We sell equipment to growers and spray contractors, who need to treat small, wet or steep fields that a tractor cannot enter. We want a multi-rotor crop-spraying drone, made under contract and sold under our brand.

1. Volume: 20,000 a year, one model.
2. Payload: 20 litres of spray liquid (20 kg), sprayed out in one flight on one battery.
3. Spraying: at least 2.5 litres a minute, over a swath of at least 4 m from 2 m above the crop. It must take growers' usual tips: 110 degree flat fan, size 01, flanged to ISO 8169, in ISO 10626 quarter-turn caps.
4. Power: batteries charge on our existing 51.8 V field chargers. Hovering with a full tank takes no more than 6,200 W.
5. Mass: at most 34 kg ready to fly with an empty tank, for a two-person lift.
6. Size: open, within 2.8 m wide, 2.5 m long and 0.9 m high. Folded, at most 0.7 m wide, to pass a van door. Folded, with tank and battery out, it must stand on a 5 degree slope.
7. Handling: one gloved person unfolds it and swaps tank and battery without tools. A full tank must stay in place when thrown upward at 2 g.
8. Safety: if one motor stops with a full tank, it must still come down under control.
9. Environment: crop chemicals, dust, rain, 0 to 45 °C, and a hose-down after work.
10. Guidance: it follows planned lines and the ground by itself, and gives the pilot a forward view at dusk.
11. Cost: at most US$4,000 ex works, without battery.
12. Maker: a plastics and light-metal manufacturer. It has no composites shop, and its line staff work with hand tools and simple jigs.

The designer's answer:

**Lifting fifty kilograms**

I budget 27.5 kg for the dry aircraft, 6.4 kg of it battery. Summing the chosen materials gives about 30.1 kg, an estimate still to be weighed. So I size lift for 50.1 kg with a full tank: 491 N.

Four rotors would be cheapest. But when one stops, its opposite must idle too, and two cannot hold the aircraft up. Eight add two motors, controllers and arms to a tight cost. Six, with alternating hands, leave four that balance.

The rotors are 838 mm across. For the same lift, hover power rises as diameter falls: 700 mm would take 6,200 × 838/700 = 7,400 W. Scaling the layout up to 950 mm rotors would make it about 2.85 m wide. At 838 mm neighbouring tips pass about 27 mm apart.

I estimate 83 N a rotor at 2,500 rpm and 132 N at 3,250 rpm: 498 N to hover and 792 N at full thrust.

**Direct drive at each rotor**

Hover needs 3.4 N·m and full thrust 6 N·m. A 75 rpm/V outrunner gives 60/(2π × 75) = 0.127 N·m per ampere, so these take 27 A and 47 A, against 40 A continuous and 47 A peak. Unloaded it would turn at 75 × 51.8 = 3,885 rpm, so no gearbox is needed.

Two 6001 bearings carry each shaft. A circlip under the lower one takes the lift, and 132 N is small against the 0.6 kN or so that this bearing may carry along its axis, a quarter of its static rating. The upper outer ring floats on a wave spring.

The blades are moulded in glass-filled nylon and swing on 8 mm bolts between two aluminium plates. I estimate a blade's pull at 2.8 kN. In double shear that is 2,800/(2 × 50) = 28 MPa in the bolt. The nylon eye carries about 2,800/117 = 24 MPa before notches; its fatigue life when warm and damp has to be worked out.

**Arms that pass a van door**

The side motors stand 665 mm from their hinges. Those hinges are 583 and 530 mm above the ground, so the side arms cannot fold down. They fold along the body instead, about nearly upright pins. The rear roots lie 53 mm lower, so the rear arms go first and pass under the front ones. The end arms are only 316 mm long and fold down.

A hook latch would be quicker to lock. But 0.1 mm of slack 50 mm from the pin becomes 1.3 mm at the motor. A hand-turned sleeve on an M48 × 3 thread draws onto a 5 degree taper and takes the slack out.

Each side arm is a 35 × 1.5 mm tube of 6061-T6. At the mouth of its socket, full thrust gives 132 × 547/1,268 = 57 MPa. The tube needs neither lay-up nor a mould, which serves the cost aim.

**A body closed on the arm roots**

Two flat plates with spacers would need separate arm clamps, bay walls and covers, all fitted by hand. I use two moulded shells of PA6-GF30 with 3.4 mm walls and a 3 mm deck. They close into a hollow box, and the lower one carries the walls of both bays.

Each die-cast fork has a 52 mm shank lying in two ribs of each shell. The arm's moment pulls the shells apart with 132 × 738/37.7 = 2.6 kN, or 1.3 kN on each of two M5 screws. I estimate that their brass inserts hold about 3 kN. Creep, and prying by the mouth's ribs 20 mm ahead of the screws, are still to be added.

**The tank sinks through the deck**

Tank and battery must lift out upward. The tank is 465 mm tall without its handle, neck and feet. Standing on the 625 mm deck, it would pass 1.09 m. So it drops through the body and hangs on its shoulders, and the filler cap, the highest point, comes to 0.81 m.

The full tank sits 40 mm ahead of the centre and the battery 137 mm behind: 21.7 × 40 = 868 kg·mm against 6.4 × 137 = 877. Emptying moves the balance aft by about 800/27.5 = 29 mm, which the rotors trim.

The outlet finds a probe as the tank goes down. A springy loop snaps over a lug on the tank's back. Thrown up at 2 g, 21.7 kg pulls with about 430 N, in the loop's own plane, so the pull does not open it.

**From tank to tips**

Eight size 01 tips pass about 0.39 L/min each at 3 bar, or 3.1 L/min in all. They hang in pairs on four bars under the side rotors. One pump feeds each bar, with 0.78 L/min to deliver against 1.5 rated. At 4 bar its full flow is 10 W of hydraulic power from a 40 W motor.

The gaskets at the tank and the tips are fluororubber, and the tank is blown HDPE. Hoses run under the arms and down to a valve on each bar.

**Standing when folded**

With the rear arms folded forward and tank and battery out, I estimate the centre of gravity 183 mm ahead of the middle and 483 mm high. Plain front legs would end their feet at 179 mm, and the aircraft would fall on its nose. So the front legs kick forward under their cross tube and the feet reach 269 mm. It then tips at atan(86/483) = 10 degrees.

**Current, signals and water**

Laden hover draws 6,200/51.8 = 120 A. Full thrust takes 6 × 43 = 258 A for seconds, through a 300 A socket. Each arm has its own fuse, and its wires pass the hinge close to the pin.

Sealing a body with two bays and six arm mouths for life is hard. I let it drain through 4 mm holes, and pot the controller, power and distribution boards.

A rotating radar under the front cross tube reads the ground, two satellite antennas give position, and a camera sits between two lamps.

**Made 20,000 times**

Plastic parts are moulded. Forks, roots, motor mounts, bases and bells are die-cast and shared by all six arms, which spreads their tooling. Straight tubes are sawn and drilled, and the legs are bent. Stators, magnet rings, pumps, valves, cells and sensors are bought.

**Building and servicing**

The lower shell gets its inserts, then landing gear, radar and pumps. Arms are built and wired on the bench and laid in by their shanks. Boards follow, and the upper shell clamps the shanks. Pods close from below with two screws each, so a controller can be reached without opening the body.

**Check against the brief**

- Volume: the processes suit 20,000 a year.
- 20 litres: to be tested by filling. The tank holds about 20 L to the brim, with little headspace, so before release it must grow above the deck.
- One flight: 20/3.12 = 6.4 minutes of spraying, against 932 Wh/6.2 kW = 9 minutes of hover, which empties the pack. Climb, turns and reserve have to be worked out. To be tested.
- Flow: 3.1 L/min at 3 bar against 2.5, met by the tips' rating. Tips and caps: 110-01 tips to ISO 8169 on ISO 10626 bodies, met; the moulded caps are to be gauged.
- Swath: the fans reach about 7 m in still air. Downwash will change that; to be tested.
- 51.8 V: 14 × 3.7 = 51.8 V fits; the chargers' plug and signals must be asked of the buyer. 6,200 W: to be tested, with no margin. Shaft power is 5.3 kW, so the drive must reach 86 percent; if its loss data don't show that, rotors and arms must grow.
- Mass: 27.5 kg budgeted, 30.1 kg estimated. Either meets 34 kg; to be weighed.
- Open size: 2.51 × 2.21 × 0.81 m against 2.8 × 2.5 × 0.9 m, met.
- Folded width: about 624 mm by estimate; to be measured.
- Slope: 10 degrees by estimate; to be tested.
- Handling: no step needs a tool; to be tested with gloves.
- Tank at 2 g: not shown. The loop stands ahead of its screws, so the front one takes 430 × 74/52 = 612 N. Work out its hold and the foot's bending first; the latch's warp and strength are to be tested.
- Motor stopped: four rotors give 528 N against 491 N, at more than their continuous current. Warm, wet blades may give only 484 N, so a full tank may force a descent. To be tested. That leaves too little to steer with, so before release the rotors and motors, with their controllers and fuses, must be made to give more thrust and hold it all the way down, and the flight controller must let the heading go, since these four cannot tilt the aircraft every way without also turning it. How much thrust, and how well four can then steer, has to be worked out; heavier motors also cost money and hover power, which has no margin.
- Chemicals, dust, rain, 0 to 45 °C and washing: to be tested. Solvents can crack the PC-ABS pods and swell the polyurethane hoses; unless makers' data clear them, other plastics must be chosen.
- Guidance: sensors are fitted; flight behaviour is to be tested.
- Cost: not costed; parts and labour must be priced against US$4,000 before release.
- Maker: no composites shop needed, met. Hand tools and simple jigs: missed at the press fits, the tank's welds and the circuit boards, which need a press, welding machines and a reflow line. So before release the boards must be bought populated and the tanks bought welded, and hand-lever presses with jigs must do the press fits; the forces and the added price have to be worked out.

Other weak spots are the inserts, which need a pull test, and the roots of thin ribs, which are left sharp. The model doesn't have any of these changes yet: it still lacks the roomier tank, the stronger rotors and motors with their controllers and fuses, the flight control that lets the heading go, the bought-in populated boards and welded tanks, the hand-lever presses with jigs, and rounded rib roots.

design.py (build123d, millimetres) builds the pieces and their assembly, and ends with product, the parts list, where each made piece names the folder of its shop programs. Its other words: bodies: what moves as one, the first standing still; joins: how the copies of a body hold; joints: a tree, each at 0 in the pose drawn; stops: copies that meet at the end of a range; order: each copy with the way it comes from, and how far; show: about six seconds of the product at work; limbs: a latch, tab or flap that bends as part of its piece; carries: the load of its use; yearly: how many are made in a year; spec: the ratings, loads, sizes and flows of such a product; drives: what moves each axis; tools: tool points with their payload; balances: it walks, flies, swims or balances; harnesses: wires and cables with their ends, holds and runs, cut to length. Part 1 of 5:

FILE: design.py
"""Six-rotor crop spraying drone: 20 litre tank, folding arms and blades, 14-cell battery. The nose points to -y."""
import math
from collections import defaultdict
from functools import cache

from build123d import *


DRAFT = 1.0
CAST_DRAFT = 2.0
PIN_DRAFT = 0.55
BEARING_PRESS, JOURNAL_PRESS = 0.01, 0.005  # M7 seats in aluminium, k5 journals

# Arms: hinge point, heading from +x, rise, roll of the hinge about the arm, length to the motor, hand of the rotor
SIDE_ARM, END_ARM, SWEEP = 665, 316, 16
ARMS = {
    "nose": ((0, -373, 535), -90, -5, 90, END_ARM, 1),
    "front left": ((-195, -250, 583), 180 + SWEEP, -1, -5, SIDE_ARM, -1),
    "rear left": ((-195, 250, 530), 180 - SWEEP, 3.5, 172, SIDE_ARM, 1),
    "tail": ((0, 373, 607), 90, 5, 90, END_ARM, -1),
    "rear right": ((195, 250, 530), SWEEP, 3.5, 8, SIDE_ARM, 1),
    "front right": ((195, -250, 583), -SWEEP, -1, 185, SIDE_ARM, -1),
}
SIDE_ARMS = [arm for arm in ARMS if ARMS[arm][4] == SIDE_ARM]
ROTOR_HEADING = {"nose": -64, "front left": 0, "rear left": -55, "tail": 17, "rear right": 55, "front right": 28}
FOLD = {"nose": 87.5, "front left": 103.2, "rear left": 102.15, "tail": 104.7, "rear right": 102.15, "front right": 103.2}
STOW_ASIDE = {"front left": -10, "front right": 10, "rear left": 60, "rear right": -60}  # the stowed blades point past the tank and the next arm
TUCK_IN = {"rear left": -46, "rear right": 46}

# Hinge, along the arm from its pin
SEAT_X, FORK_BACK, HORN_D = -33, -28, 66
SHANK_D, SHANK_BORE, SHANK_END = 52, 46, -78  # the fork's shank is clamped between the frame's two shells
MOUTH_RIB, SHANK_RIB, PEG_X, PEG_D = -37.3, -73, -57, 8  # two ribs carry it, and a peg clocks it
HORN_SCREW, HORN_WELL, INSERT = (-55, 36.4), 5.5, (7.1, 5, 9.5)  # a screw on each side draws the shells shut on it, in an M5 insert
INSERT_HOLE = INSERT[0] - 0.5  # moulded under the knurls of the standard M5 heat-set insert
SPIGOT = (11, 2)  # round each of these screws: they set the shells to each other
FORK_D, FORK_GAP, FORK_SHOULDER, FORK_END, FORK_BOSS = 56, 42, 32, 52, 28.5
LOCK_THREAD, LOCK_PITCH, LOCK_TURNS = 48, 3, 7
NOSE_R, NOSE_TAPER, TAPER_GRIP = 24.1, 5, 0.03  # the sleeve draws up tight on the fork's tapered nose, 2 short of the shoulder
NECK_D, NECK_X, COLLAR_X, COLLAR_END, FERRULE_D, ROOT_END = 38, 16, 54, 88, 40, 118
DRAG_X, DRAG_D = 82, 4  # a plug in the thread keeps the sleeve from shaking loose
SLEEVE_X, SLEEVE_D, SLEEVE_L, SLEEVE_SEAT = 34, 60, 58, 20
CIRCLIP_X, CIRCLIP_T, CIRCLIP_GROOVE = SLEEVE_X + SLEEVE_L + LOCK_PITCH * LOCK_TURNS, 1.75, (37.5, 2)
PIN_D, BUSH_D, BUSH_L, EAR_IN, EAR_OUT = 8, 10, 6, 14.5, 20.5
FRICTION_WASHER = (18, 10.2, 0.8)  # squeezed between each ear and the fork: 3.5 N m together
TUBE_D, TUBE_WALL, TUBE_X, GLUE_GAP = 35, 1.5, 58, 0.2
ROLL_PIN_X, ROLL_PIN_D = 102, 4  # clocks the tube, and so the rotor's axis, and backs up the glue
GUARD_END, GUARD_D, GUARD_BORE = 168, 39, 34
CABLE_WAY, BUSHING_X = 35, -44

# Motor pod, from the point where the motor's axis meets the arm's
POD_R, POD_SEAM, POD_TOP, POD_BOTTOM, POD_FOOT = 67, 21, 35, -45, (38, 28)
POD_SHOULDER, POD_WAIST = (15, 28), (59, 10)  # the shoulder stands out between these heights; radius and height of the waist under it
MOUNT_WALL, SHELL_WALL, TUBE_END = 2.2, 1.8, -42
SADDLE_END, SADDLE_FOOT, SADDLE_DRAFT, LOCATING_X, LOCATING_SEAT = -187, 6, 3, -146, 31
SADDLE_W, SADDLE_RIBS = 64, (-170, -154, -138)
NECK_END = -44  # the saddle's walls run on under the dome, and close across the tube's end
DROP_X, DROP_D, DROP_WALL, DROP_TOP, DROP_SOCKET = -93, 22, 1, -21, -46
CLAMP_SCREWS = [(DROP_X + x, y) for x in (-14, 14) for y in (-26.5, 26.5)]
CLAMP_FLANGE, CLAMP_FACE, DROP_LEAN = SADDLE_FOOT - 4.5, SADDLE_FOOT - 0.6, ARMS["rear right"][2]  # the rear drop tubes hang plumb under rising arms
DROP_OFFSET, DROP_SIDE = (25, 60, 10), {"rear left": -1, "rear right": 1}  # and behind their arms, so that their bars fold outside the legs
SHELL_SCREWS = [(0, -52), (0, 52)]
MOTOR_PCD, LEAD_X, SPRUE_X = 45, 41, -38  # four M4, the leads, and the sprue's boss lie under the motor
LEAD_SLOT, LEAD_D, LEAD_PITCH, LEAD_FOOT = (9, 26, 4), 4.6, 6.5, 31  # the motor's three leads pass a rubber seal
ESC_Z, ESC_SIZE, ESC_X = 27, (70, 88), -1
THERMAL_PAD_T, THERMAL_GAP, DRAIN_D = 1.5, 1.2, 4
ESC_SCREWS = [(x, y) for x in (-29, 29) for y in (-38, 38)]
BOARD_T, BUNDLE_D, CABLE_D, VALVE_LEAD_D = 1.6, 10, 5, 3.2
POTTING = (1, 2.5, 2.5)  # round, under and over a board
ESC_PLACE = Pos(ESC_X, 0, ESC_Z) * Rot(180, 0, 0)  # its parts face down
LAMP_FACE = Plane((40, 0, -26.5), x_dir=(0, 1, 0), z_dir=(math.cos(math.radians(26)), 0, -math.sin(math.radians(26))))
LAMP_WINDOW = (18, 27)
LAMP_BOARD, LAMP_PITCH = (24, 33), 7
LAMP_PLACE = LAMP_FACE.location * Pos(0, -0.5, -SHELL_WALL - BOARD_T)

# Motor and rotor
STATOR_D, STATOR_BORE, STATOR_Z, STATOR_H = 100, 60, 43, 15
BELL_D, YOKE_BORE, BELL_FOOT, BELL_SEAM, BELL_TOP = 108, 104.8, 40, 65, 72
SHAFT_D, MOTOR_BEARING, BEARING_Z = 12, (12, 28, 8), (37, 52)  # 6001
SHAFT_FOOT, SHAFT_GROOVE, SHAFT_CLIP_T = 33.5, (11.5, 1.1), 1  # DIN 471 for a 12 shaft
GROOVE_TOP = BEARING_Z[0] - 0.1
BEARING_SPACER = (16, 12.1, BEARING_Z[1] - BEARING_Z[0] - MOTOR_BEARING[2])
BEARING_SLIP, BEARING_SPRING, SPRING_ROOM = 0.02, (27.6, 23, 0.3), 1  # the upper outer ring floats on a wave spring
HUB_TOP = BEARING_Z[1] + MOTOR_BEARING[2]
ROTOR_D, ROTOR_PITCH, PIVOT_R, PIVOT_D = 838, 229, 36, 8
PLATE_T, PLATE_W, WASHER_T, EYE_D, EYE_T, POST_D, WAVE_GAP = 3, 28, 1, 28, 10, 10, 0.85
EYE_BUSH_D = 14  # ISO 4379, s6 outside and E6 inside: it spreads the bolt's load over the blade's eye
EYE_GROOVE = (9, 12, 0.5)  # radii and floor: the eye is cored from above, as its underside carries the pull
BLADE_GATE = (2, 3.6)  # on the eye's back
PLATE_PLAY = 0.05  # the bolts carry a blade's pull in double shear, in plates that are reamed in one jig
HUB_D, HUB_SCREW_R, NUT_POCKET = 54, 22, 14
NUT_WASHER = (12, 6.4, 1.6)  # ISO 7089: it bears on the bolt's shoulder, and spans the thread's run-out
HUB_SCREWS = [(HUB_SCREW_R * math.cos(math.radians(a)), HUB_SCREW_R * math.sin(math.radians(a))) for a in (60, 120, 240, 300)]
BLADE_Z = BELL_TOP + PLATE_T + WASHER_T + EYE_T / 2
CLAMP_TOP = 2 * BLADE_Z - BELL_TOP
BLADE_SWING = (-90.5, 140)
# blade sections: radius, chord, thickness, leading edge ahead of and above the pivot, share of the full twist and camber
BLADE_ROWS = [(42, 24, 8.8, 12, 0, 0), (58, 33, 8.6, 14.5, 0.5, 0.12), (78, 47, 6.4, 17.5, 2.4, 0.4), (100, 65, 6, 22, 3.6, 0.7),
              (125, 74, 6, 25, 3.6, 1), (165, 73, 6, 24.5, 3.2, 1), (215, 67, 6, 23, 3.2, 1), (275, 59, 5.7, 20.5, 3.8, 1),
              (335, 50, 4.6, 17, 4.8, 1), (385, 39, 3.1, 12, 5.8, 1), (ROTOR_D / 2, 22, 1.8, 3, 6.8, 1)]
PRE_TWIST = 2  # at the tip: what the blade unwinds by under load
CAMBER = 0.06  # of the chord: a rotor of damp nylon lifts 83 N at 2,500 rpm and 132 N at 3,250

# Nozzle bar, in the pod's frame
BAR_TOP, BAR_SOCKET, BAR_WALL, FEED_Z, CAP_TOP = -263, -238, 2.2, -248, -273
NOZZLE_X, VALVE_Y, NOZZLE_D, VALVE_D, VALVE_PITCH, VALVE_COIL = (-8, -282), -28, 16, 22, 36, 18
NOZZLE_BOSS, NOZZLE_NUT_T, NOZZLE_FLATS, NOZZLE_TOP = 6.4, 3, 14, 9
BAYONET_D, BAYONET_LUG, BAYONET_SPAN, BAYONET_Z = 17.4, 5, 23.6, -5.2  # quarter-turn caps, ISO 10626
TIP_FLANGE, TIP_D, TIP_FLATS, TIP_SEAT, TIP_GASKET = (15, 2), 12, 8, -15.5, (16.8, 7, 3)  # flanged tips, ISO 8169
FAN_SKEW = 5  # so that neighbouring fans pass each other
HOSE_D, HOSE_BORE, DELIVERY_D, VALVE_INLET, CLIP_REACH, CLIP_DROP = 10, 7, 8, 30, 11, 5.6

# Centre frame
RIM, FRONT_FLOOR, REAR_FLOOR, CHIN_Y = 621.5, 540, 487, -286
FRAME_WALL, RAIL_X, COVER_T, HORN_GAP, SEAM_GAP = 3.4, 163, 3, 0.3, 0.3
DECK = RIM + COVER_T
DECK_SPRUE, DECK_SPRUE_D = (0, 61), 6  # between tank and battery; drilled off, it leaves a dimple
SEAM = {"nose": 540.5, "front": 584, "rear": 527, "tail": 602}  # the shells part on the axis of every arm
SEAM_X, SEAM_Y = (42, 118), 160  # and the seam sweeps from one level to the next between these
# The skin flows through oval sections: x and y of the middle, heading, half width, foot, crown, and how full it is above and below the seam (0: round)
FRONT_YOKE = [(0, -214, 0, 99, 502, 629, 0.6, 0.5), (26, -214, 0, 98, 505, 629, 0.6, 0.5), (52, -213, 0, 96, 513, 629, 0.6, 0.5), (77, -211, 1, 92, 525, 629, 0.6, 0.55),
              (100, -210, 3, 85, 534, 628, 0.55, 0.55), (120, -217, 7, 70, 538, 627, 0.4, 0.4)]
REAR_YOKE = [(0, 234, 0, 68, 483, 629, 0.6, 0.3), (24, 234, 0, 68, 483, 629, 0.6, 0.3), (46, 234, 0, 68, 483, 629, 0.6, 0.35), (66, 234, 0, 68, 483, 629, 0.6, 0.5),
             (85, 234, 1, 67, 483, 627, 0.7, 0.6), (104, 233, 3, 66, 483, 612, 0.5, 0.6), (124, 232, 8, 57, 484, 584, 0.3, 0.4)]
FUSELAGE = [(0, -232, 90, 112, 548, 617, 0.5, 0.5), (0, -204, 90, 135, 540, 625, 0.6, 0.6), (0, -172, 90, 150, 536, 628, 0.7, 0.7), (0, -132, 90, 160, 536, 629, 0.8, 0.7),
            (0, -86, 90, RAIL_X, 535, 629, 0.8, 0.7), (0, -36, 90, RAIL_X, 530, 629, 0.8, 0.7), (0, 14, 90, RAIL_X, 514, 629, 0.8, 0.7), (0, 62, 90, RAIL_X, 497, 629, 0.8, 0.7),
            (0, 108, 90, 161, 484, 629, 0.75, 0.8), (0, 150, 90, 153, 483, 629, 0.65, 0.7), (0, 188, 90, 138, 484, 629, 0.65, 0.6), (0, 226, 90, 110, 496, 618, 0.5, 0.5)]
# Each horn widens from its round mouth: place along the arm, half width, depth under the axis, height over it, fullness
HORNS = {"front right": [(-56, 47, 40, 40, 0.15), (-44, 38, 36, 36, 0.05)], "rear right": [(-56, 47, 39, 43, 0.15), (-44, 38, 36, 36, 0.05)],
         "nose": [(-112, 60, 28, 66, 0.2), (-97, 72, 32, 72, 0.2), (-82, 70, 36, 67, 0.2), (-68, 59, 37, 56, 0.15), (-56, 47, 36, 45, 0.1), (-44, 38, 34, 37, 0.05)],
         "tail": [(-112, 50, 70, 18, 0.2), (-97, 57, 78, 28, 0.2), (-82, 57, 74, 34, 0.2), (-68, 53, 60, 36, 0.15), (-56, 47, 47, 36, 0.1), (-44, 38, 38, 34, 0.05)]}
BROW_DROP, BROW_LEAN, BROW_COVE, BROW_EDGE = 21, 45, 14, 5.5  # the brow lies this far under the nose rotor's pivots, and rises to the deck beyond its tips
TANK_Y, TANK_BAY = -40, (256, 180)
TANK_GUIDES, TANK_PLAY = (101, 55), 0.5  # ribs in the bay, near the tank's stiff corners
BATTERY_Y, BATTERY_BAY, CASE_SIZE, CASE_DRAFT = 137, (168, 134), (164, 130), 0.8
BATTERY_GUIDES, BATTERY_PLAY = (65, 53), 0.25  # ribs in the bay centre the pack before its contacts meet, and take its side loads
HOOD_H, HOOD_LEAN, HOOD_WALL, HOOD_SEAT = 31, 42, 2.2, DECK - 1
HOOD_SCREWS = [(s * 101, y) for s in (-1, 1) for y in (-158, -218)]
NOSE_BOARD, NOSE_BOARD_SIZE = (0, -196, 556), (204, 104)
NOSE_POSTS = [(x, y) for x in (-96, 96) for y in (-30, 46)]
MODULES = {"Avionics module": (24, 46, 24), "Radio module": (-24, 36, 18)}  # place along y, depth, height
MODULE_W, MODULE_PITCH = 60, 70
MODULE_FEET, MODULE_SOCKET_X, MODULE_SOCKET_H = 11, 20, 8.5  # each module stands over the socket that it plugs into
TAIL_BOARD, TAIL_BOARD_SIZE = (0, 247, 535), (204, 72)
SOCKET_SCREWS = [(x, y) for x in (-42, 42) for y in (-10, 10)]
# sockets on the two boards: reference and place
ARM_SOCKETS = {"nose": (("J3", 52, -42), ("J4", 69, -45)), "front left": (("J5", -62, -13), ("J6", -80, -10)), "front right": (("J7", 62, -13), ("J8", 80, -10)),
               "tail": (("J3", -8, 14), ("J4", 14, 25)), "rear left": (("J5", -52, 12), ("J6", -70, 24)), "rear right": (("J7", 52, 12), ("J8", 70, 24))}
SOCKET_Y, SOCKET_SIZE, SOCKET_FOOT, SOCKET_FLOAT = 228, (56, 20), 3, 1
SOCKET_TAILS, TAIL_HOLE = [(side * (16 + x), y) for side in (-1, 1) for x in (0, -5.5, 5.5) for y in (0, -5.5, 5.5)], 3  # nine a pole
SOCKET_GASKET, SOCKET_FLANGE = (68, 32, 4), RIM - 2.9  # foam, squeezed under the deck
TAIL_POSTS = [(-95, 29), (95, 29)] + [(x, SOCKET_Y - TAIL_BOARD[1] + y) for x, y in SOCKET_SCREWS]
GROMMETS = {"spray": (-66, -268), "camera": (66, -268), "radar": (-113, -186)}
GROMMET_HOLE = 12
HOSE_CLIPS = [(-130, -189, FRONT_FLOOR, -90), (-139, -69, FRONT_FLOOR, 180), (139, -69, FRONT_FLOOR, 0), (130, -189, FRONT_FLOOR, -90),
              (-132, 150, REAR_FLOOR, 205), (132, 150, REAR_FLOOR, -25)]  # x, y, z, heading
HOSE_TIES = {"front": (186, 450), "rear": (210, 450)}  # along the arm
RAIL_RIBS, LINK_X, LINK_DEPTH, LINK_D = (-92, 0, 92), 144, 10, 12
DRAINS = [(s * x, y) for s in (-1, 1) for x, y in ((8, -322), (100, -250), (137, -112), (137, -28), (112, 104), (104, 184), (92, 240), (48, 256))]
RTK_X, RTK_D, RTK_TOP = -32, 46, 697  # along each front arm
RTK_SCREWS, RTK_LEAD = [(-12, -11), (-12, 11)], (-17, 0)

# Landing gear
TRACK, SKID_Z, SPLAY, LEG_Y, LEG_D, LEG_WALL, LEG_BEND, LEG_TOE = 522, 14, 10.8, 240, 20, 1.5, 60, 90
LEG_KNEE, LEG_KICK = 175, 45  # under its cross tube each front leg kicks forward, to stand beneath the folded rear arms
LEG_SEAT, LEG_BOLT, LEG_SOCKET_L, LEG_BORE = 12, 40, 58, 20.25
LEG_SCREWS, LEG_BOSS = [(-32, -16), (-32, 16), (-54, 0)], 8
LEG_FLANGE = [(15, -15, 13), (15, 15, 13), (-32, 27, 8), (-64, 5, 5), (-64, -5, 5), (-32, -27, 8)]
LEG_RIM = [(15, -15, 8), (15, 15, 8), (-32, 21.5, 6), (-60, 0), (-32, -21.5, 6)]  # under the frame; it ties the three bosses together
SKID_D, SKID_WALL, SKID_L, SKID_BOLT, PAD_L, PAD_W = 22, 0.8, 264, 110, 46, 38
CROSS_D, CROSS_WALL, CROSS_Z, CROSS_GAP = 16, 1.5, {-1: 239, 1: 221}, 14
CROSS_SCREWS = [(-28, 0), (18, 3.5)]
REST_Z = 445

# Cradles that hold the folded side arms by their rubber guards
CRADLE_X, CRADLE_SEAT = 143, {"front": 163, "rear": 161}  # along the arm; from the centre line
CRADLE_W, CRADLE_WALL, CRADLE_PAD, CRADLE_GRIP, CRADLE_MOUTH = 16, 3.4, 7, 0.2, 37.4

# Radar
RADAR_D, RADAR_FOOT, RADAR_SEAM, RADAR_TOP, RADAR_SPIGOT = 135, 79, 187, 193, 130.4
RADAR_BEARING, RADAR_BEARING_Z, RADAR_HUB = (10, 19, 5), (168, 185), 26  # 6800
RADAR_SCREWS = [(x, y) for x in (-24, 24) for y in (-18, 18)]
RADAR_COLLAR, END_CAP_T = 199, 6
RADAR_PLUG_X, RADOME_SCREW_Z, CRADLE_PITCH, SPINDLE_FOOT = -42, 181, 33, 160

# Tank
TANK_DEPTH, TANK_WALL, TANK_FLOOR, TANK_TOP = 176, 2.4, 279, 744
TANK_SIDE = [(124, TANK_FLOOR, 22), (124, DECK, -4), (187, DECK, 22), (178, 724, 26), (112, TANK_TOP, 60)]  # x, z, corner radius
PANEL, PANEL_Z = (192, 96, 11), (362, 474, 586)
HANDLE_W, HANDLE = 34, [(74, 716), (69, 798, 20), (-118, 798, 28), (-168, 716)]
HANDLE_WINDOW = [(52, 716), (48, 776, 6), (-81, 776, 6), (-136, 716)]
FILLER_TILT = 32
FILLER = Plane((159, 0, 778), x_dir=(0, 1, 0), z_dir=(math.sin(math.radians(FILLER_TILT)), 0, math.cos(math.radians(FILLER_TILT))))
FILLER_THREAD, FILLER_PITCH, THREAD_FOOT, CAP_D, CAP_H, GASKET_T = 100, 8, -18, 124, 27, 2
CAP_LUGS, GASKET_SQUEEZED = (30, 150, 270), 1.7
VENT_HOLE, VENT_WALL = 6, 2.6  # what a vent valve grips, in the cap and in the battery's lid
SUMP_D, SUMP_Z, SUMP_FOOT, SUMP_HOLE = 50, 269, 259, 24
TANK_FOOT_X, TANK_FOOT_Z, TANK_PAD_Z = 100, 242, 276
TANK_FOOT = (32, 116, 5)  # two runners, on which the tank stands with its outlet clear of the ground
PROBE_D, PROBE_TIP, FUNNEL_Z, COUPLING_HOLE, COUPLING_PITCH = 14, 275, 250.5, 38, 49  # the probe finds the outlet from 10 aside, and seals 4 higher or lower
SENSOR_TOP = TANK_FLOOR - 5
CARRIER_FRONT, BUFFER = -LEG_Y - 65.5, (10, 10)  # the buffer stops the folded nose arm short of the radome
CARRIER_TOP, SENSOR_X, SENSOR_Y, COUPLING_Z = 250, 11, -90, 222

# Pumps and the red cover
PUMP_X, PUMP_Y, PUMP_FOOT, PUMP_TOP, PUMP_PORT = (-106.5, -35.5, 35.5, 106.5), -202, 363, 440, 14
PUMP_SCREW_Z, BRACKET_Y, BRACKET_T, PUMP_PAD, PUMP_SPACER = (402, 430), -172, 2, (40, 46, 4), (8, 4.3, 3)
BRACKET_SCREWS = [(x, -155) for x in (-118, -60, 60, 118)]
METER_FRONT, METER_Z, METER_POSTS, SUCTION_Y, SUCTION_D = -250, 484, [(-58, -232), (58, -232)], -148, 12
RED_FRONT, RED_BOW, RED_WALL, RED_SCREWS = -284, 520, 2, [(-45, 505), (45, 505)]
RED_VENTS = [(x, 436) for x in (-50, 50)]
RED_SIDE = [(34, 446, -4), (34, 412, 9), (68, 415, 30), (99, 436, 22), (102, 533, 8)]
# The visor swells out of the cover, round the camera and into a cheek on each side: x, front, foot and crown of its sections
VISOR = [(0, -317, 447, 493), (24, -316, 447, 493), (46, -314, 444, 496), (66, -310, 431, 503), (83, -303, 423, 507), (96, -290, 428, 506), (104, -270, 441, 501), (108, -246, 456, 492)]
VISOR_Y, CAMERA_FACE, BEZEL_D = -222, -303, 23
CAMERA_Z, LAMP_X, CAMERA_SCREWS, SPRAY_SCREWS = 467, 42, [(-76, 467), (76, 467)], [(-50, 425), (50, 425)]
SPRAY_FOOT, SPRAY_TOP, SPRAY_Y, RED_BOSS_Y = 382, 443, -262, -290

# Battery
CELL, CELL_COUNT, CASE_FLOOR, CASE_WALL, CASE_TOP, LID_TOP = (150, 7.4, 170), 14, 448, 2.5, 627.5, 660
LID_SIZE, LID_Y, HANDLE_PITCH = (200, 180), 22, 100
BOARD_PINS, PACK_BOARD_T, CELL_PAD = [(-70, 85), (70, 85)], 2.4, (30, 112, 10)
LID_SCREWS = [(x, y) for x in (-89, 89) for y in (-52, 96)]
LATCH_X, LATCH_W, LATCH_HOOK, LATCH_SWING = 101, 36, LID_TOP + 0.4, 7
LATCH_TIP, KEEPER_X, KEEPER_SLOPE = 96, 95, 12  # hook and keeper are undercut, so that a pull does not open them
COVER_POSTS = [(s * (LATCH_X + 9), y) for s in (-1, 1) for y in (74, 126)]  # they hold the deck down beside the battery and its latch
TAB_X, TAB, SWELL_PAD = 40, (30, 0.5), (146, 158, 10)  # the pads leave the stack room to swell by a tenth
BUTTON_Y, BOOT_HOLE, VENT_Y, CASE_FEET = 45, 16, -45, 4

# Tank latch: a springy loop behind the tank, on the deck's two left screws, that snaps over a lug on the tank's back
LOOP_SCREWS = COVER_POSTS[:2]
LOOP_X, LOOP_Y, LOOP_W, LOOP_T, LOOP_SWING = LOOP_SCREWS[0][0], TANK_Y + TANK_BAY[1] / 2 + 0.5, 50, 2.4, 9
LUG_TOP, LUG_W, LUG_OUT, LUG_NOSE, LUG_RAMP, LUG_EDGE = DECK + 80, 28, 11, 10, 25, 4
LOOP_SILL, LOOP_BAR, LOOP_BEND, LOOP_WINDOW = DECK + 18, LUG_TOP + 0.6, LUG_TOP + 10, LUG_W + 4
LOOP_TAB, LOOP_LEAN = 22, 30  # the tab leads the lug in, and leaves room for a finger
LOOP_FOOT, LOOP_CHEEK, LOOP_WEB, LOOP_HEEL = (17.4, 15), 3.4, (6.2, 9.6), LOOP_SCREWS[1][1] + 8  # an H section, as it leaves the loop
LOOP_PEGS, LOOP_PEG = [(LOOP_X, y) for y in (88, 112)], (4, 2.5)  # on the deck: they set the latch square to the tank


def arm_frame(arm):
    """x along the arm from its hinge pin, z along the motor's axis."""
    at, heading, rise = ARMS[arm][:3]
    return Pos(at) * Rot(0, 0, heading) * Rot(0, -rise, 0)


def hinge_frame(arm):
    """z along the hinge pin; the arm folds toward -y."""
    return arm_frame(arm) * Rot(ARMS[arm][3], 0, 0)


def horn_plan(arm):
    """Level with the frame's seam, x along the arm from its hinge pin."""
    (x, y, _), heading = ARMS[arm][:2]
    return Pos(x, y, SEAM[arm.split()[0]]) * Rot(0, 0, heading)


def folded_frame(arm):
    return hinge_frame(arm) * Rot(0, 0, -FOLD[arm])


def pod_frame(arm):
    return arm_frame(arm) * Pos(ARMS[arm][4], 0, 0)


def slope(degrees):
    return math.tan(math.radians(degrees))


def leg_x(z):
    return TRACK / 2 - (z - SKID_Z) * slope(SPLAY)


def leg_length(floor):
    """From the skid's axis to the top of the leg."""
    return (floor - SKID_Z) / math.cos(math.radians(SPLAY)) - LEG_SEAT


def leg_heel(floor):
    """Along the skid from the leg's axis to the end of its last bend."""
    return LEG_BEND * slope(45 + LEG_KICK / 2) - LEG_KNEE * slope(LEG_KICK) if floor == FRONT_FLOOR else LEG_BEND


def cross_length(end):
    return round(2 * (leg_x(CROSS_Z[end]) - CROSS_GAP))


# ---------------------------------------------------------------- sketches and plain features

def level(z):
    return Plane.XY.offset(z)


def upright(y):
    """The plane of x and z at that y; its normal is -y."""
    return Plane.XZ.offset(-y)


def shape(points, plane=Plane.XY):
    """A face through (u, v) or (u, v, corner radius)."""
    face = Face(Wire.make_polygon([(p[0], p[1], 0) for p in points]))
    for u, v, radius in (p for p in points if len(p) > 2 and p[2]):
        face = face.fillet_2d(abs(radius), [face.vertices().sort_by_distance((u, v, 0))[0]])
    return plane * face


def inset(points, by):
    """An anticlockwise outline moved inward. A hollow corner has a negative radius."""
    moved = []
    for a, b, c in zip(points[-1:] + points[:-1], points, points[1:] + points[:1]):
        n, m = (Vector(p[1] - q[1], q[0] - p[0]).normalized() for p, q in ((a, b), (b, c)))
        shift = (n + m) * (by / (1 + n.dot(m)))
        radius = b[2] if len(b) > 2 else 0
        moved.append((b[0] + shift.X, b[1] + shift.Y, max(radius - by, 0.4) if radius > 0 else radius and min(radius - by, -0.4)))
    return moved


def both_sides(half):
    """An outline from its right half, listed upward."""
    return half + [(-p[0], *p[1:]) for p in reversed(half)]


def oblong(w, h, radius=0, at=(0, 0)):
    return [(at[0] + i * w / 2, at[1] + j * h / 2, radius) for i, j in ((1, -1), (1, 1), (-1, 1), (-1, -1))]


def drafted(points, start, end, draft=DRAFT, plane=level):
    """A prism that has this outline at start and narrows toward end."""
    ends = shape(points, plane(start)), shape(inset(points, abs(end - start) * slope(draft)), plane(end))
    return Solid.make_loft([face.outer_wire() for face in ends], ruled=True)


def rounded(solid, end, radius):
    """With the edges of its lowest (0) or highest (-1) face rounded."""
    return solid.fillet(radius, solid.edges().group_by(Axis.Z)[end])


def post(d, start, end, draft=0.0, on=Plane.XY):
    """A round post along the plane's normal, d across at start, narrowing toward end."""
    base = Plane(on.origin + on.z_dir * start, x_dir=on.x_dir, z_dir=on.z_dir * (1 if end > start else -1))
    height = abs(end - start)
    return Solid.make_cone(d / 2, d / 2 - height * slope(draft), height, base) if draft else Solid.make_cylinder(d / 2, height, base)


def rod(d, a, b):
    a, b = Vector(a), Vector(b)
    return Solid.make_cylinder(d / 2, (b - a).length, Plane(a, z_dir=b - a))


def block(x0, x1, y0, y1, z0, z1):
    return Solid.make_box(x1 - x0, y1 - y0, z1 - z0, Plane((x0, y0, z0)))


def trough(radius, height, x):
    """The section of a round seat along x, whose drafted sides rise to that height."""
    top = radius + height * slope(CAST_DRAFT)
    with BuildLine() as outline:
        ThreePointArc((-radius, 0), (0, -radius), (radius, 0))
        Polyline((radius, 0), (top, height), (-top, height), (-radius, 0))
    return Plane.YZ.offset(x) * Face(outline.wire())


def section(points):
    """(radius, z) to revolve about z."""
    return shape(points, Plane.XZ)


CUT = Mode.SUBTRACT


# ---------------------------------------------------------------- arm hinge

def nose_radius(x):
    return NOSE_R + (FORK_END - 1 - x) * slope(NOSE_TAPER)


def fork_back(y):
    """The back of the fork's pocket, which is drafted toward its open side."""
    return FORK_BACK + (y + HORN_D / 2) * slope(DRAFT)


def shank_bore():
    return post(SHANK_BORE + 1, SHANK_END, SEAT_X + 1, DRAFT, Plane.YZ) + post(CABLE_WAY, SEAT_X, fork_back(CABLE_WAY), CAST_DRAFT, Plane.YZ)


def fork_relief():
    """The back of the pocket follows the flare, to keep the wall even."""
    return Rot(90, 0, 0) * Solid.make_loft([trough(radius, HORN_D / 2 + 1, x).outer_wire() for radius, x in ((27.4, SEAT_X), (FORK_GAP / 2 - 2, -6))], ruled=True)


def make_fork(drilled=True):
    half, neck, mouth = FORK_GAP / 2, NECK_D / 2 + 0.1, -HORN_D / 2 - 1
    with BuildPart() as fork:
        with BuildSketch(Plane.XY.rotated((180, 0, 0))):
            with BuildLine():
                flare = TangentArc((6, FORK_D / 2), (SEAT_X + 0.2, HORN_D / 2), tangent=(-1, 0))  # it carries on the line of the frame's horn
                Polyline(flare @ 1, (SEAT_X, SHANK_D / 2), (SHANK_END + 0.6, SHANK_D / 2), (SHANK_END, SHANK_D / 2 - 0.6), (SHANK_END, 0), (FORK_END, 0), (FORK_END, NOSE_R - 1),
                         (FORK_END - 1, NOSE_R), (FORK_SHOULDER, nose_radius(FORK_SHOULDER)), (FORK_SHOULDER, FORK_D / 2 - 1), (FORK_SHOULDER - 6, FORK_D / 2), flare @ 0)
            make_face()
        revolve(axis=Axis.X)
        for way in (1, -1):
            add(post(19, way * 23, way * FORK_BOSS, 8))
        # pocket for the root's ears and channel for its neck, open toward -y
        pocket = shape([(mouth, -half - 0.6), (22, 0.38 - half, 12), (22, half - 0.38, 12), (mouth, half + 0.6)], Plane.YZ.offset(SEAT_X))
        plan = shape([(fork_back(mouth), mouth), (30, mouth), (28, 23), (fork_back(23), 23)], level(-30))
        add([room & Solid.extrude(plan, (0, 0, 60)) for room in (Solid.extrude(pocket, (70, 0, 0)), fork_relief())], mode=CUT)
        with BuildSketch(Plane.YZ.offset(26)):
            Circle(neck)
            Polygon((0, neck), (-30, neck + 0.8), (-30, -neck - 0.8), (0, -neck), align=None)
        extrude(amount=30, mode=CUT)
        extrude(shape([(fork_back(mouth), mouth), (FORK_END + 1, mouth), (FORK_END + 1, -10), (30, -10), (22, -14), (fork_back(-14), -14)]), 40, both=True, mode=CUT)
        add(shank_bore(), mode=CUT)
        if drilled:
            Cylinder(PIN_D / 2, 70, mode=CUT)
            with Locations((PEG_X, 0)):  # for the frame's peg, whichever way the arm folds
                add([rod(PEG_D, (0, 0, -SHANK_D), (0, 0, SHANK_D)), rod(PEG_D, (0, -SHANK_D, 0), (0, -PEG_D, 0))], mode=CUT)
    return fork.part


def make_arm_root(drilled=True):
    bore = (TUBE_D + GLUE_GAP) / 2
    with BuildPart() as root:
        revolve(shape([(NECK_X, 0), (TUBE_X, 0), (TUBE_X, bore), (ROOT_END - 0.5, bore), (ROOT_END, bore + 0.5), (ROOT_END, FERRULE_D / 2),
                       (COLLAR_END + 4, FERRULE_D / 2), (COLLAR_END, LOCK_THREAD / 2), (COLLAR_X + 1, LOCK_THREAD / 2), (COLLAR_X, LOCK_THREAD / 2 - 1),
                       (COLLAR_X - 0.6, NECK_D / 2), (NECK_X + 1, NECK_D / 2), (NECK_X, NECK_D / 2 - 1)]), Axis.X)
        for way in (1, -1):
            plan = Solid.extrude(shape([(25, -11.5), (25, 11.5), (-11.5, 10.8, 10.5), (-11.5, -10.8, 10.5)]), (0, 0, way * 30))
            side = shape([(-12, way * (EAR_IN + 0.2)), (25, way * (EAR_IN - 0.4)), (25, way * 14.8), (21, way * (EAR_OUT + 0.2)), (-12, way * (EAR_OUT - 0.4))], upright(-12))
            add(plan & Solid.extrude(side, (0, 24, 0)))
        add(post(31.2, -12, TUBE_X, 0.9, Plane.YZ), mode=CUT)  # the cables' way
        if drilled:
            Cylinder(BUSH_D / 2, 50, mode=CUT)
            with Locations((DRAG_X, 0, LOCK_THREAD / 2)):
                add([post(DRAG_D, 1, -DRAG_D), post(DRAG_D, -DRAG_D, -DRAG_D - 1.1, 59)], mode=CUT)
            add(rod(ROLL_PIN_D, (ROLL_PIN_X, -FERRULE_D, 0), (ROLL_PIN_X, FERRULE_D, 0)), mode=CUT)
            with Locations(Plane.YZ.offset(CIRCLIP_X)):
                add(ring(LOCK_THREAD, *CIRCLIP_GROOVE), mode=CUT)
    return root.part


def sleeve_taper():
    """The bore from the mouth to the thread, as (radius, depth)."""
    return [(nose_radius(SLEEVE_X) - TAPER_GRIP, 0), (NOSE_R - TAPER_GRIP, FORK_END - 1 - SLEEVE_X), (NOSE_R - TAPER_GRIP, SLEEVE_SEAT)]


def make_lock_sleeve():
    inner, wall = LOCK_THREAD / 2, LOCK_THREAD / 2 + 3.8
    with BuildPart() as sleeve:
        revolve(section([(wall, 0), (wall - 0.6, SLEEVE_L), (inner, SLEEVE_L), (inner, SLEEVE_SEAT), *sleeve_taper()[::-1]]), Axis.Z)
        with PolarLocations(SLEEVE_D / 2 - 1.8, 18):  # ribs for the hand
            add(drafted(oblong(3.6, 3.6, 1.3), 0, SLEEVE_L - 3, 0.6))
    return sleeve.part


def make_hinge_pin():
    grip = 2 * FORK_BOSS
    with BuildPart() as pin:
        revolve(section([(0, 3.5), (6, 3.5), (6.5, 3), (6.5, 0), (PIN_D / 2 - 0.02, 0), (PIN_D / 2 - 0.02, 2.8 - grip), (3, 2.1 - grip), (3, -grip - 9), (0, -grip - 9)]), Axis.Z)
        with BuildSketch(level(3.5)):
            RegularPolygon(2, 6, major_radius=False)
        extrude(amount=-2.2, mode=CUT)
    return pin.part


def arm_tube(arm):
    """The roll pin's hole is turned with the arm's hinge, so each side arm has its own tube."""
    length, roll = ARMS[arm][4], ARMS[arm][3]
    with BuildPart() as tube:
        with BuildSketch(Plane.YZ.offset(TUBE_X)):
            Circle(TUBE_D / 2)
            Circle(TUBE_D / 2 - TUBE_WALL, mode=CUT)
        extrude(amount=length + TUBE_END - TUBE_X)
        with Locations((length + LOCATING_X, 0)):
            Cylinder(2.1, 40, mode=CUT)
        with Locations(Pos(ROLL_PIN_X, 0) * Rot(roll + 90, 0, 0)):
            Cylinder(ROLL_PIN_D / 2, 40, mode=CUT)
    return tube.part


def make_side_arm_tube(arm):
    return arm_tube(arm)


def make_end_arm_tube():
    return arm_tube("nose")


def ring(outer, bore, length):
    with BuildPart() as piece:
        with BuildSketch():
            Circle(outer / 2)
            Circle(bore / 2, mode=CUT)
        extrude(amount=length)
    return piece.part


def make_arm_guard():
    return ring(GUARD_D, GUARD_BORE, GUARD_END - ROOT_END)


# ---------------------------------------------------------------- motor pod

SADDLE = oblong(NECK_END - SADDLE_END, SADDLE_W, 5, ((SADDLE_END + NECK_END) / 2, 0))


def dome(wall=0.0):
    below = 1 if wall else 0
    return turned([(0, POD_SEAM - below), (POD_R - wall + below / 7, POD_SEAM - below), (POD_R - 1 - 0.85 * wall, POD_SHOULDER[1] - 0.6 * wall, 3.2 - wall),
                   (POD_R - 10 - 0.35 * wall, POD_TOP - wall, 3.2 - wall), (0, POD_TOP - wall)])


def under_dome():
    return post(2 * POD_R, POD_SEAM, SADDLE_FOOT, -4)


def mount_skin(wall=0.0):
    """The motor mount's dome and saddle, less a wall."""
    with BuildPart() as skin:
        add(drafted(inset(SADDLE, wall), SADDLE_FOOT - (1 if wall else 0), POD_TOP - wall, SADDLE_DRAFT))
        chamfer(skin.edges().group_by(Axis.Z)[-1], 2 - 0.6 * wall)
        add(dome(wall))
    return skin.part


def make_motor_mount(drilled=True):
    under = POD_TOP - MOUNT_WALL + 0.5
    with BuildPart() as mount:
        add(mount_skin())
        for x in SADDLE_RIBS:
            add(drafted(oblong(7, SADDLE_W + 4, 2.6, (x, 0)), SADDLE_FOOT, POD_TOP - 5, SADDLE_DRAFT))
        add(mount_skin(MOUNT_WALL), mode=CUT)
        neck = drafted(SADDLE, SADDLE_FOOT, under, -DRAFT) - drafted(inset(SADDLE, MOUNT_WALL), SADDLE_FOOT - 1, under, SADDLE_DRAFT)
        add(neck & (under_dome() + dome()))
        # sunk pad: room for the shaft's end above, the controller's heat sink below
        add(post(32, under, ESC_Z + THERMAL_GAP, 8))
        add(post(27.5, POD_TOP, ESC_Z + THERMAL_GAP + MOUNT_WALL, 8), mode=CUT)
        for x in sorted({x for x, y in CLAMP_SCREWS}):
            add(drafted(oblong(3.6, 50, 0, (x, 0)), under, SADDLE_FOOT + 1, CAST_DRAFT))
        inside = mount_skin(MOUNT_WALL / 2)
        for x, y in CLAMP_SCREWS:
            add(drafted(oblong(9.6, 15, 4.4, (x, 1.1 * y)), under, SADDLE_FOOT, CAST_DRAFT) & inside)
        with Locations((LOCATING_X, 0)):
            add([post(13, under, LOCATING_SEAT - MOUNT_WALL, CAST_DRAFT), post(9, LOCATING_SEAT, 14, CAST_DRAFT)])
            add(post(8.6, POD_TOP, LOCATING_SEAT, 4), mode=CUT)
        with Locations(*SHELL_SCREWS):
            add(post(7.2, under, POD_SEAM, CAST_DRAFT))
        with Locations(*[(ESC_X + x, y) for x, y in ESC_SCREWS]):
            add(post(7, under, ESC_Z, CAST_DRAFT))
        add(post(TUBE_D, SADDLE_END - 1, TUBE_END, on=Plane.YZ), mode=CUT)
        with Locations((-100, 0)), GridLocations(0, 10, 1, 5):  # cooling ribs
            add(drafted(oblong(68, 3, 1.2), POD_TOP - 0.5, POD_TOP + 2, 10))
        add(Pos(SPRUE_X, 0) * post(10, POD_TOP - 0.5, POD_TOP + 2, 6))
        with PolarLocations(MOTOR_PCD / 2, 4, 45):
            add(post(4.5, 30, POD_TOP), mode=CUT)
        add(drafted(oblong(*LEAD_SLOT, (LEAD_X, 0)), LEAD_FOOT, POD_TOP + 1, 3), mode=CUT)
        if drilled:
            for spots, d, core, start, depth in ((CLAMP_SCREWS, 4, 3.3, SADDLE_FOOT, 11), (SHELL_SCREWS, 3, 2.5, POD_SEAM, 8), ([(ESC_X + x, y) for x, y in ESC_SCREWS], 3, 2.5, ESC_Z, 8)):
                with Locations(*spots):
                    add(post(d, start, start + depth), mode=CUT)
                    add(post(core, start, start + depth + 2), mode=CUT)
            with Locations((LOCATING_X, 0)):
                add(post(4.2, 10, LOCATING_SEAT), mode=CUT)
    return mount.part


def make_lead_seal():
    slot = oblong(*LEAD_SLOT)
    with BuildPart() as seal:
        add(drafted(inset(slot, -2), POD_TOP, POD_TOP + 1.5, 10))
        add(drafted(inset(slot, -0.25), POD_TOP, LEAD_FOOT, 2))
        with GridLocations(0, LEAD_PITCH, 1, 3):
            add(post(LEAD_D - 0.3, LEAD_FOOT, POD_TOP + 1.5, PIN_DRAFT), mode=CUT)
    return seal.part


def shell_skin(wall=0.0):
    """A round shoulder, and under it a bowl that narrows to an oval foot."""
    above, (waist, waist_z) = 1 if wall else 0, POD_WAIST
    with BuildPart() as skin:
        with BuildSketch(level(POD_BOTTOM + wall)):
            Ellipse(POD_FOOT[0] - 0.7 * wall, POD_FOOT[1] - 0.58 * wall, rotation=180)
        with BuildSketch(level(waist_z + 3)):
            Ellipse(waist - 1.07 * wall, waist - 1 - 1.13 * wall, rotation=180)
        loft(ruled=True)
        fillet(skin.edges().group_by(Axis.Z)[0], 5 - wall)
        split(bisect_by=LAMP_FACE.offset(-wall), keep=Keep.BOTTOM)
        shoulder = [(0, waist_z + wall), (waist - 0.3 * wall, waist_z + wall), (POD_R - 1 - 0.9 * wall, POD_SHOULDER[0] + 0.6 * wall, 2.6 - wall), (POD_R - wall + above / 6, POD_SEAM + above), (0, POD_SEAM + above)]
        revolve(section(shoulder).rotate(Axis.Z, 180), Axis.Z)
        with Locations(*SHELL_SCREWS):  # screw wells
            add(post(8.4 + 2 * wall, -25, POD_SEAM - SHELL_WALL + wall, DRAFT), mode=CUT)
    return skin.part


def lamp_window():
    return Solid.extrude(Pos(-3, 0) * shape(oblong(LAMP_WINDOW[0], LAMP_WINDOW[1] + 0.8, 7, (0, 0.4)), LAMP_FACE), (90, 0, 0))

def pod_shell(antenna):
    with BuildPart() as shell:
        add(shell_skin())
        add(shell_skin(SHELL_WALL), mode=CUT)
        with Locations(*SHELL_SCREWS):
            add(post(3.4, 15, 25), mode=CUT)
        with BuildSketch(Plane.YZ.offset(-70)):  # notch for the arm, the mount's neck and the valve's lead
            Circle(TUBE_D / 2 + 0.3)
            Polygon((TUBE_D / 2 + 0.3, 0), (TUBE_D / 2 + 1.3, 25), (-TUBE_D / 2 - 1.3, 25), (-TUBE_D / 2 - 0.3, 0), align=None)
            add(shape(both_sides([(SADDLE_W / 2 + 0.3, SADDLE_FOOT - 0.3), (SADDLE_W / 2 + 0.8, 25)])))
            add(shape(both_sides([(VALVE_LEAD_D / 2 + 0.4, -28, 1.8), (VALVE_LEAD_D / 2 + 1, 0)])))
        extrude(amount=35, mode=CUT)
        add(lamp_window(), mode=CUT)
        with PolarLocations(POD_FOOT[0] - 10, 2):
            add(post(DRAIN_D, POD_BOTTOM, POD_BOTTOM + 3), mode=CUT)
        if antenna:
            add(post(6.5, POD_BOTTOM, POD_BOTTOM + 3), mode=CUT)
    return shell.part


def make_pod_shell():
    return pod_shell(False)


def make_antenna_pod_shell():
    return pod_shell(True)


def make_lamp_lens():
    rim = oblong(LAMP_WINDOW[0] + 5, LAMP_WINDOW[1] + 5, 9.5)
    with BuildPart() as lens:
        add(drafted(rim, 0, 7, 14))
        fillet(lens.edges().group_by(Axis.Z)[-1], 3.5)
        add(drafted(inset(rim, 2.6), 0, -1.6, 3))
        add(rounded(drafted(inset(rim, 3.8), -1.6, 5, 3), -1, 1.5), mode=CUT)
    return lens.part


def plumb(lean):
    """A drop tube's frame, seen from its pod."""
    return Pos(DROP_X, 0) * Rot(0, lean, 0) * Pos(-DROP_X, 0)


def clamp_seat(lean):
    """The motor mount's level, seen from a drop tube that hangs along -z."""
    return Plane(plumb(lean).inverse())


def clamp_channel(radius):
    with BuildPart() as channel:
        with BuildSketch(Plane.YZ.offset(DROP_X)):
            Circle(radius)
            Polygon((radius, 0), (radius + 1.4, 25), (-radius - 1.4, 25), (-radius, 0), align=None)
        extrude(amount=80, both=True)
    return channel.part


def drop_socket_bore(drilled):
    cross = [rod(3.2, (-20, 0, DROP_SOCKET + 10), (20, 0, DROP_SOCKET + 10))] if drilled else []
    return [post(DROP_D + 0.55, DROP_SOCKET, DROP_TOP, PIN_DRAFT), *cross]


def arm_clamp(drop, lean=0, drilled=True):
    seat = clamp_seat(lean)
    with BuildPart() as clamp:
        add(drafted(oblong(42, 63, 5, (DROP_X, 0)), 20, -6))
        split(bisect_by=seat.offset(CLAMP_FLANGE), keep=Keep.TOP)
        add(seat * clamp_channel(TUBE_D / 2 + 3.2) & drafted(oblong(42, 60, 0, (DROP_X, 0)), 20, -25))
        split(bisect_by=seat.offset(CLAMP_FACE), keep=Keep.BOTTOM)
        if drop:
            with Locations((DROP_X, 0)):
                add(post(DROP_D + 7, -13, DROP_SOCKET, DRAFT))
                add([*drop_socket_bore(drilled), post(17, DROP_TOP, -12, 2)], mode=CUT)
        add(seat * clamp_channel(TUBE_D / 2), mode=CUT)
        if drilled or not lean:
            with Locations(seat), Locations(*CLAMP_SCREWS):
                add(post(4.5, CLAMP_FLANGE - 1, CLAMP_FACE), mode=CUT)
    return clamp.part


def make_arm_clamp():
    return arm_clamp(False)


def make_drop_clamp():
    return arm_clamp(True)


def drop_offset(side):
    x, y, z = DROP_OFFSET
    return Pos(x, side * y, z)


def drop_bracket(side, drilled=True):
    """A clamp that holds its socket out to one side, on a plate and two webs."""
    seat, socket, (x, y, _) = clamp_seat(DROP_LEAN), Pos(DROP_X, 0) * drop_offset(side), DROP_OFFSET
    plate = [(-14, 22), (19, 14), (x + 13, y - 6), (x, y), (x - 13, y + 6)]
    webs = [[(root, 8), (root + 3.6, 8), (tip + 3.6, y - 5), (tip, y - 5)] for root, tip in ((-8, x - 13), (11.5, x + 8))]
    plate, *webs = [drafted([(DROP_X + u, side * v) for u, v in plan][::side], 9, -32, 0.6) for plan in (plate, *webs)]
    with BuildPart() as bracket:
        add([web.split(Plane(Pos(0, 0, -11) * Rot(-20 * side, 0, 0)), Keep.TOP) for web in webs])
        add(socket * post(DROP_D + 7.4, 0, DROP_SOCKET, DRAFT))
        fillet([edge for edge in bracket.edges(Select.NEW) if edge.length > 25 and edge.center().Z < 0], 1)
        add(plate.split(seat.offset(CLAMP_FLANGE), Keep.TOP))
        fillet([edge for edge in bracket.edges(Select.NEW) if edge.length > 25 and seat.offset(CLAMP_FLANGE).contains(edge.center(), 0.01)], 0.8)
        with Locations(socket):
            add([*drop_socket_bore(drilled), post(DROP_D - 2 * DROP_WALL, DROP_TOP, -6, DRAFT)], mode=CUT)
        split(bisect_by=seat.offset(CLAMP_FACE), keep=Keep.BOTTOM)
        add(seat * clamp_channel(TUBE_D / 2 + 1), mode=CUT)
        add(arm_clamp(False, DROP_LEAN, drilled=False))
        if drilled:
            with Locations(seat), Locations(*CLAMP_SCREWS):
                add(post(4.5, CLAMP_FLANGE - 1, CLAMP_FACE), mode=CUT)
    return bracket.part


def make_left_drop_bracket():
    return drop_bracket(DROP_SIDE["rear left"])


def make_right_drop_bracket():
    return drop_bracket(DROP_SIDE["rear right"])


def bare_board(size, holes, d):
    with BuildPart() as board:
        with BuildSketch():
            RectangleRounded(*size, 6)
            with Locations(*holes):
                Circle(d / 2, mode=CUT)
        extrude(amount=BOARD_T)
    return board.part


def make_speed_controller():
    return bare_board(ESC_SIZE, ESC_SCREWS, 3.2)


def potting(size, holes, window=None):
    """The resin that a board is cast in, kept from its screws; sockets and cans stand out of it."""
    rim, below, above = POTTING  # it is poured round the board's parts, whose hollows are left out
    with BuildPart() as resin:
        extrude(shape(inset(oblong(*size, 6), -rim), level(-below)), below + BOARD_T + above)
        extrude(shape(oblong(*size, 6)), BOARD_T, mode=CUT)
        with Locations(*holes):
            add(post(9, -below, BOARD_T + above), mode=CUT)
        if window:
            add(window, mode=CUT)
    return resin.part


def make_controller_potting():
    return potting(ESC_SIZE, ESC_SCREWS, Pos(-ESC_X, 0) * post(33, 0, -5))


def make_lamp_board():
    with BuildPart() as board:
        with BuildSketch():
            RectangleRounded(*LAMP_BOARD, 6)
        extrude(amount=BOARD_T)
    return board.part


# ---------------------------------------------------------------- motor and rotor

def make_motor_base(drilled=True):
    seat, bore, top = STATOR_BORE / 2 - 0.02, (MOTOR_BEARING[1] - BEARING_PRESS) / 2, STATOR_Z + STATOR_H
    low, high, slip = BEARING_Z[0] + MOTOR_BEARING[2], BEARING_Z[1] - SPRING_ROOM, (MOTOR_BEARING[1] + BEARING_SLIP) / 2
    with BuildPart() as base:
        revolve(section([(bore + 0.5, POD_TOP), (seat + 2, POD_TOP), (seat + 1.7, STATOR_Z), (seat, STATOR_Z), (seat, top - 0.5), (seat - 0.5, top), (seat - 2, top),
                         (seat - 2.7, POD_TOP + 2.5, 1), (bore + 3.7, POD_TOP + 2.5, 1), (bore + 3, HUB_TOP), (slip + 0.5, HUB_TOP), (slip, HUB_TOP - 0.5),
                         (slip, high), (bore - 1.5, high), (bore - 1.5, low), (bore, low), (bore, POD_TOP + 0.5)]), Axis.Z)
        with PolarLocations(MOTOR_PCD / 2, 4, 45):
            add(drafted(oblong(13, 8), POD_TOP + 1, POD_TOP + 9, CAST_DRAFT))
            if drilled:
                add(post(4, POD_TOP, POD_TOP + 9), mode=CUT)
    return base.part


def make_motor_bell(drilled=True):
    rim, spigot, under = BELL_D / 2, YOKE_BORE / 2 - 0.03, BELL_TOP - 2.2
    with BuildPart() as bell:
        revolve(section([(SHAFT_D / 2, HUB_TOP), (8.3, HUB_TOP), (10.5, HUB_TOP + 2), (11, under, 1), (spigot - 4, under), (spigot - 2.4, BELL_SEAM + 2), (spigot - 2.2, BELL_SEAM - 3),
                         (spigot - 0.4, BELL_SEAM - 3), (spigot, BELL_SEAM - 2.6), (spigot, BELL_SEAM), (rim, BELL_SEAM), (rim - 0.15, BELL_TOP - 2.5), (rim - 3, BELL_TOP),
                         (7.6, BELL_TOP), (7.6, BELL_TOP - 2), (SHAFT_D / 2, BELL_TOP - 2)]), Axis.Z)
        with PolarLocations(30, 6):
            add(drafted(oblong(41, 2.6), under + 0.5, under - 4, 3))
        with PolarLocations(PIVOT_R, 2):
            add(post(NUT_POCKET + 5, under + 0.5, under - 4, 3))
            add(post(NUT_POCKET, under - 4, BELL_TOP, CAST_DRAFT), mode=CUT)  # room for the blade bolt's nut
        with Locations(*HUB_SCREWS):
            add(post(9, under + 0.5, BELL_SEAM - 2, 3))
            if drilled:
                add(post(4, HUB_TOP, BELL_TOP), mode=CUT)
        with PolarLocations(0, 6, 30):  # vents
            add(drafted([(24, -4.5, 2), (42, -10, 3), (42, 10, 3), (24, 4.5, 2)], under - 1, BELL_TOP + 1, 3), mode=CUT)
    return bell.part


def make_motor_shaft():
    journal, seat, pilot = (SHAFT_D + JOURNAL_PRESS) / 2, SHAFT_D / 2 + 0.02, (POST_D - PLATE_PLAY) / 2
    with BuildPart() as shaft:
        revolve(section([(0, SHAFT_FOOT), (journal - 0.5, SHAFT_FOOT), (journal, SHAFT_FOOT + 0.5), (journal, HUB_TOP), (seat, HUB_TOP + 0.5), (seat, BELL_TOP - 2), (7.5, BELL_TOP - 2),
                         (7.5, BELL_TOP - 0.2), (pilot, BELL_TOP - 0.2), (pilot, CLAMP_TOP - 0.5), (pilot - 0.5, CLAMP_TOP), (0, CLAMP_TOP)]), Axis.Z)
        with Locations((0, 0, GROOVE_TOP - SHAFT_GROOVE[1])):
            add(ring(SHAFT_D + 1, *SHAFT_GROOVE), mode=CUT)
    return shaft.part


def make_blade_plate():
    with BuildPart() as plate:
        with BuildSketch():
            RectangleRounded(2 * PIVOT_R + PLATE_W, PLATE_W, PLATE_W / 2 - 0.5)
            Circle(POST_D / 2 + 0.15, mode=CUT)
            with PolarLocations(PIVOT_R, 2):
                Circle(PIVOT_D / 2, mode=CUT)
        extrude(amount=PLATE_T)
    return plate.part


def hub_outline():
    """The blade plate's outline, widened for the four screws."""
    end, half = PIVOT_R + PLATE_W / 2, PLATE_W / 2
    return both_sides([(HUB_SCREW_R - 6, -HUB_D / 2, 7), (HUB_SCREW_R, -half, -8), (end, -half, half - 0.5), (end, half, half - 0.5), (HUB_SCREW_R, half, -8), (HUB_SCREW_R - 6, HUB_D / 2, 7)])


def make_hub_plate():
    with BuildPart() as plate:
        with BuildSketch():
            add(shape(hub_outline()))
            Circle(POST_D / 2, mode=CUT)
            with PolarLocations(PIVOT_R, 2):
                Circle(PIVOT_D / 2, mode=CUT)
            with Locations(*HUB_SCREWS):
                Circle(2.25, mode=CUT)
        extrude(amount=PLATE_T)
    return plate.part


def make_blade_bolt():
    grip, shank = CLAMP_TOP + WAVE_GAP - BELL_TOP, (PIVOT_D - PLATE_PLAY) / 2
    with BuildPart() as bolt:
        revolve(section([(0, 3), (6.5, 3), (7.5, 2), (7.5, 0), (shank, 0), (shank, 0.5 - grip), (shank - 0.15, -grip), (3, -grip), (3, -grip - 9), (0, -grip - 9)]), Axis.Z)
        with BuildSketch(level(3)):
            RegularPolygon(2, 6, major_radius=False)
        extrude(amount=-3, mode=CUT)
    return bolt.part


def blade_point(row, along, above, hand):
    """A point of a blade section: mm behind the leading edge and above the camber line."""
    radius, chord, _, ahead, high, share = row
    above += 4 * CAMBER * share * along * (1 - along / chord)
    twist = share * (math.atan(ROTOR_PITCH / (2 * math.pi * radius)) + math.radians(PRE_TWIST) * 2 * radius / ROTOR_D)
    return Vector(radius - PIVOT_R, hand * (ahead - along * math.cos(twist) - above * math.sin(twist)), high - along * math.sin(twist) + above * math.cos(twist))


def blade_flutes(hand):
    """They core out the thick neck from below, and leave its thin trailing side whole"""
    return [drafted(oblong(long, wide, wide / 2 - 0.2, (x, hand * y)), -8, 0.6, 3) for x, y, long, wide in ((24.6, 7.2, 30, 4.2), (27.5, -2.6, 30, 6.8))]


def blade(hand):
    foil = [(0.02, 0.21), (0.1, 0.41), (0.3, 0.5), (0.6, 0.44), (0.85, 0.21), (1, 0)]  # half thickness along the chord
    land = 0.4
    rims = []
    for row in BLADE_ROWS:
        chord, thick = row[1:3]
        upper, lower = ([blade_point(row, u * chord, way * (t * (thick - 2 * land * u) + land * u), hand) for u, t in foil] for way in (1, -1))
        skin = Edge.make_spline([*upper[::-1], blade_point(row, 0, 0, hand), *lower], parameters=[-math.sqrt(u) for u, t in foil[::-1]] + [0] + [math.sqrt(u) for u, t in foil])
        rims.append(Face(Wire([skin, Edge.make_line(lower[-1], upper[-1])])))
    with BuildPart() as piece:
        loft(rims)
        revolve(section([(0, -EYE_T / 2), (EYE_D / 2 - 0.15, -EYE_T / 2), (EYE_D / 2, 0.3), (EYE_D / 2 - 0.15, EYE_T / 2), (0, EYE_T / 2)]).rotate(Axis.Z, 180), Axis.Z)
        with Locations((0.5 - EYE_D / 2, 0)):  # the gate's pad
            Box(1, *BLADE_GATE)
        inner, outer, floor = EYE_GROOVE
        revolve(section([(inner, EYE_T / 2), (inner + 0.4, floor, 0.8), (outer - 0.4, floor, 0.8), (outer, EYE_T / 2)]), Axis.Z, mode=CUT)
        Cylinder(EYE_BUSH_D / 2, EYE_T, mode=CUT)
        add(blade_flutes(hand), mode=CUT)
    return piece.part


def make_blade_ccw():
    return blade(1)


def make_blade_cw():
    return blade(-1)


# ---------------------------------------------------------------- spray bar

def make_drop_tube():
    with BuildPart() as tube:
        add(post(DROP_D, BAR_TOP, DROP_TOP))
        add(post(DROP_D - 2 * DROP_WALL, BAR_TOP, DROP_TOP), mode=CUT)
        for z in (DROP_SOCKET + 10, BAR_SOCKET - 10):
            add(rod(3.2, (-20, 0, z), (20, 0, z)), mode=CUT)
    return tube.part
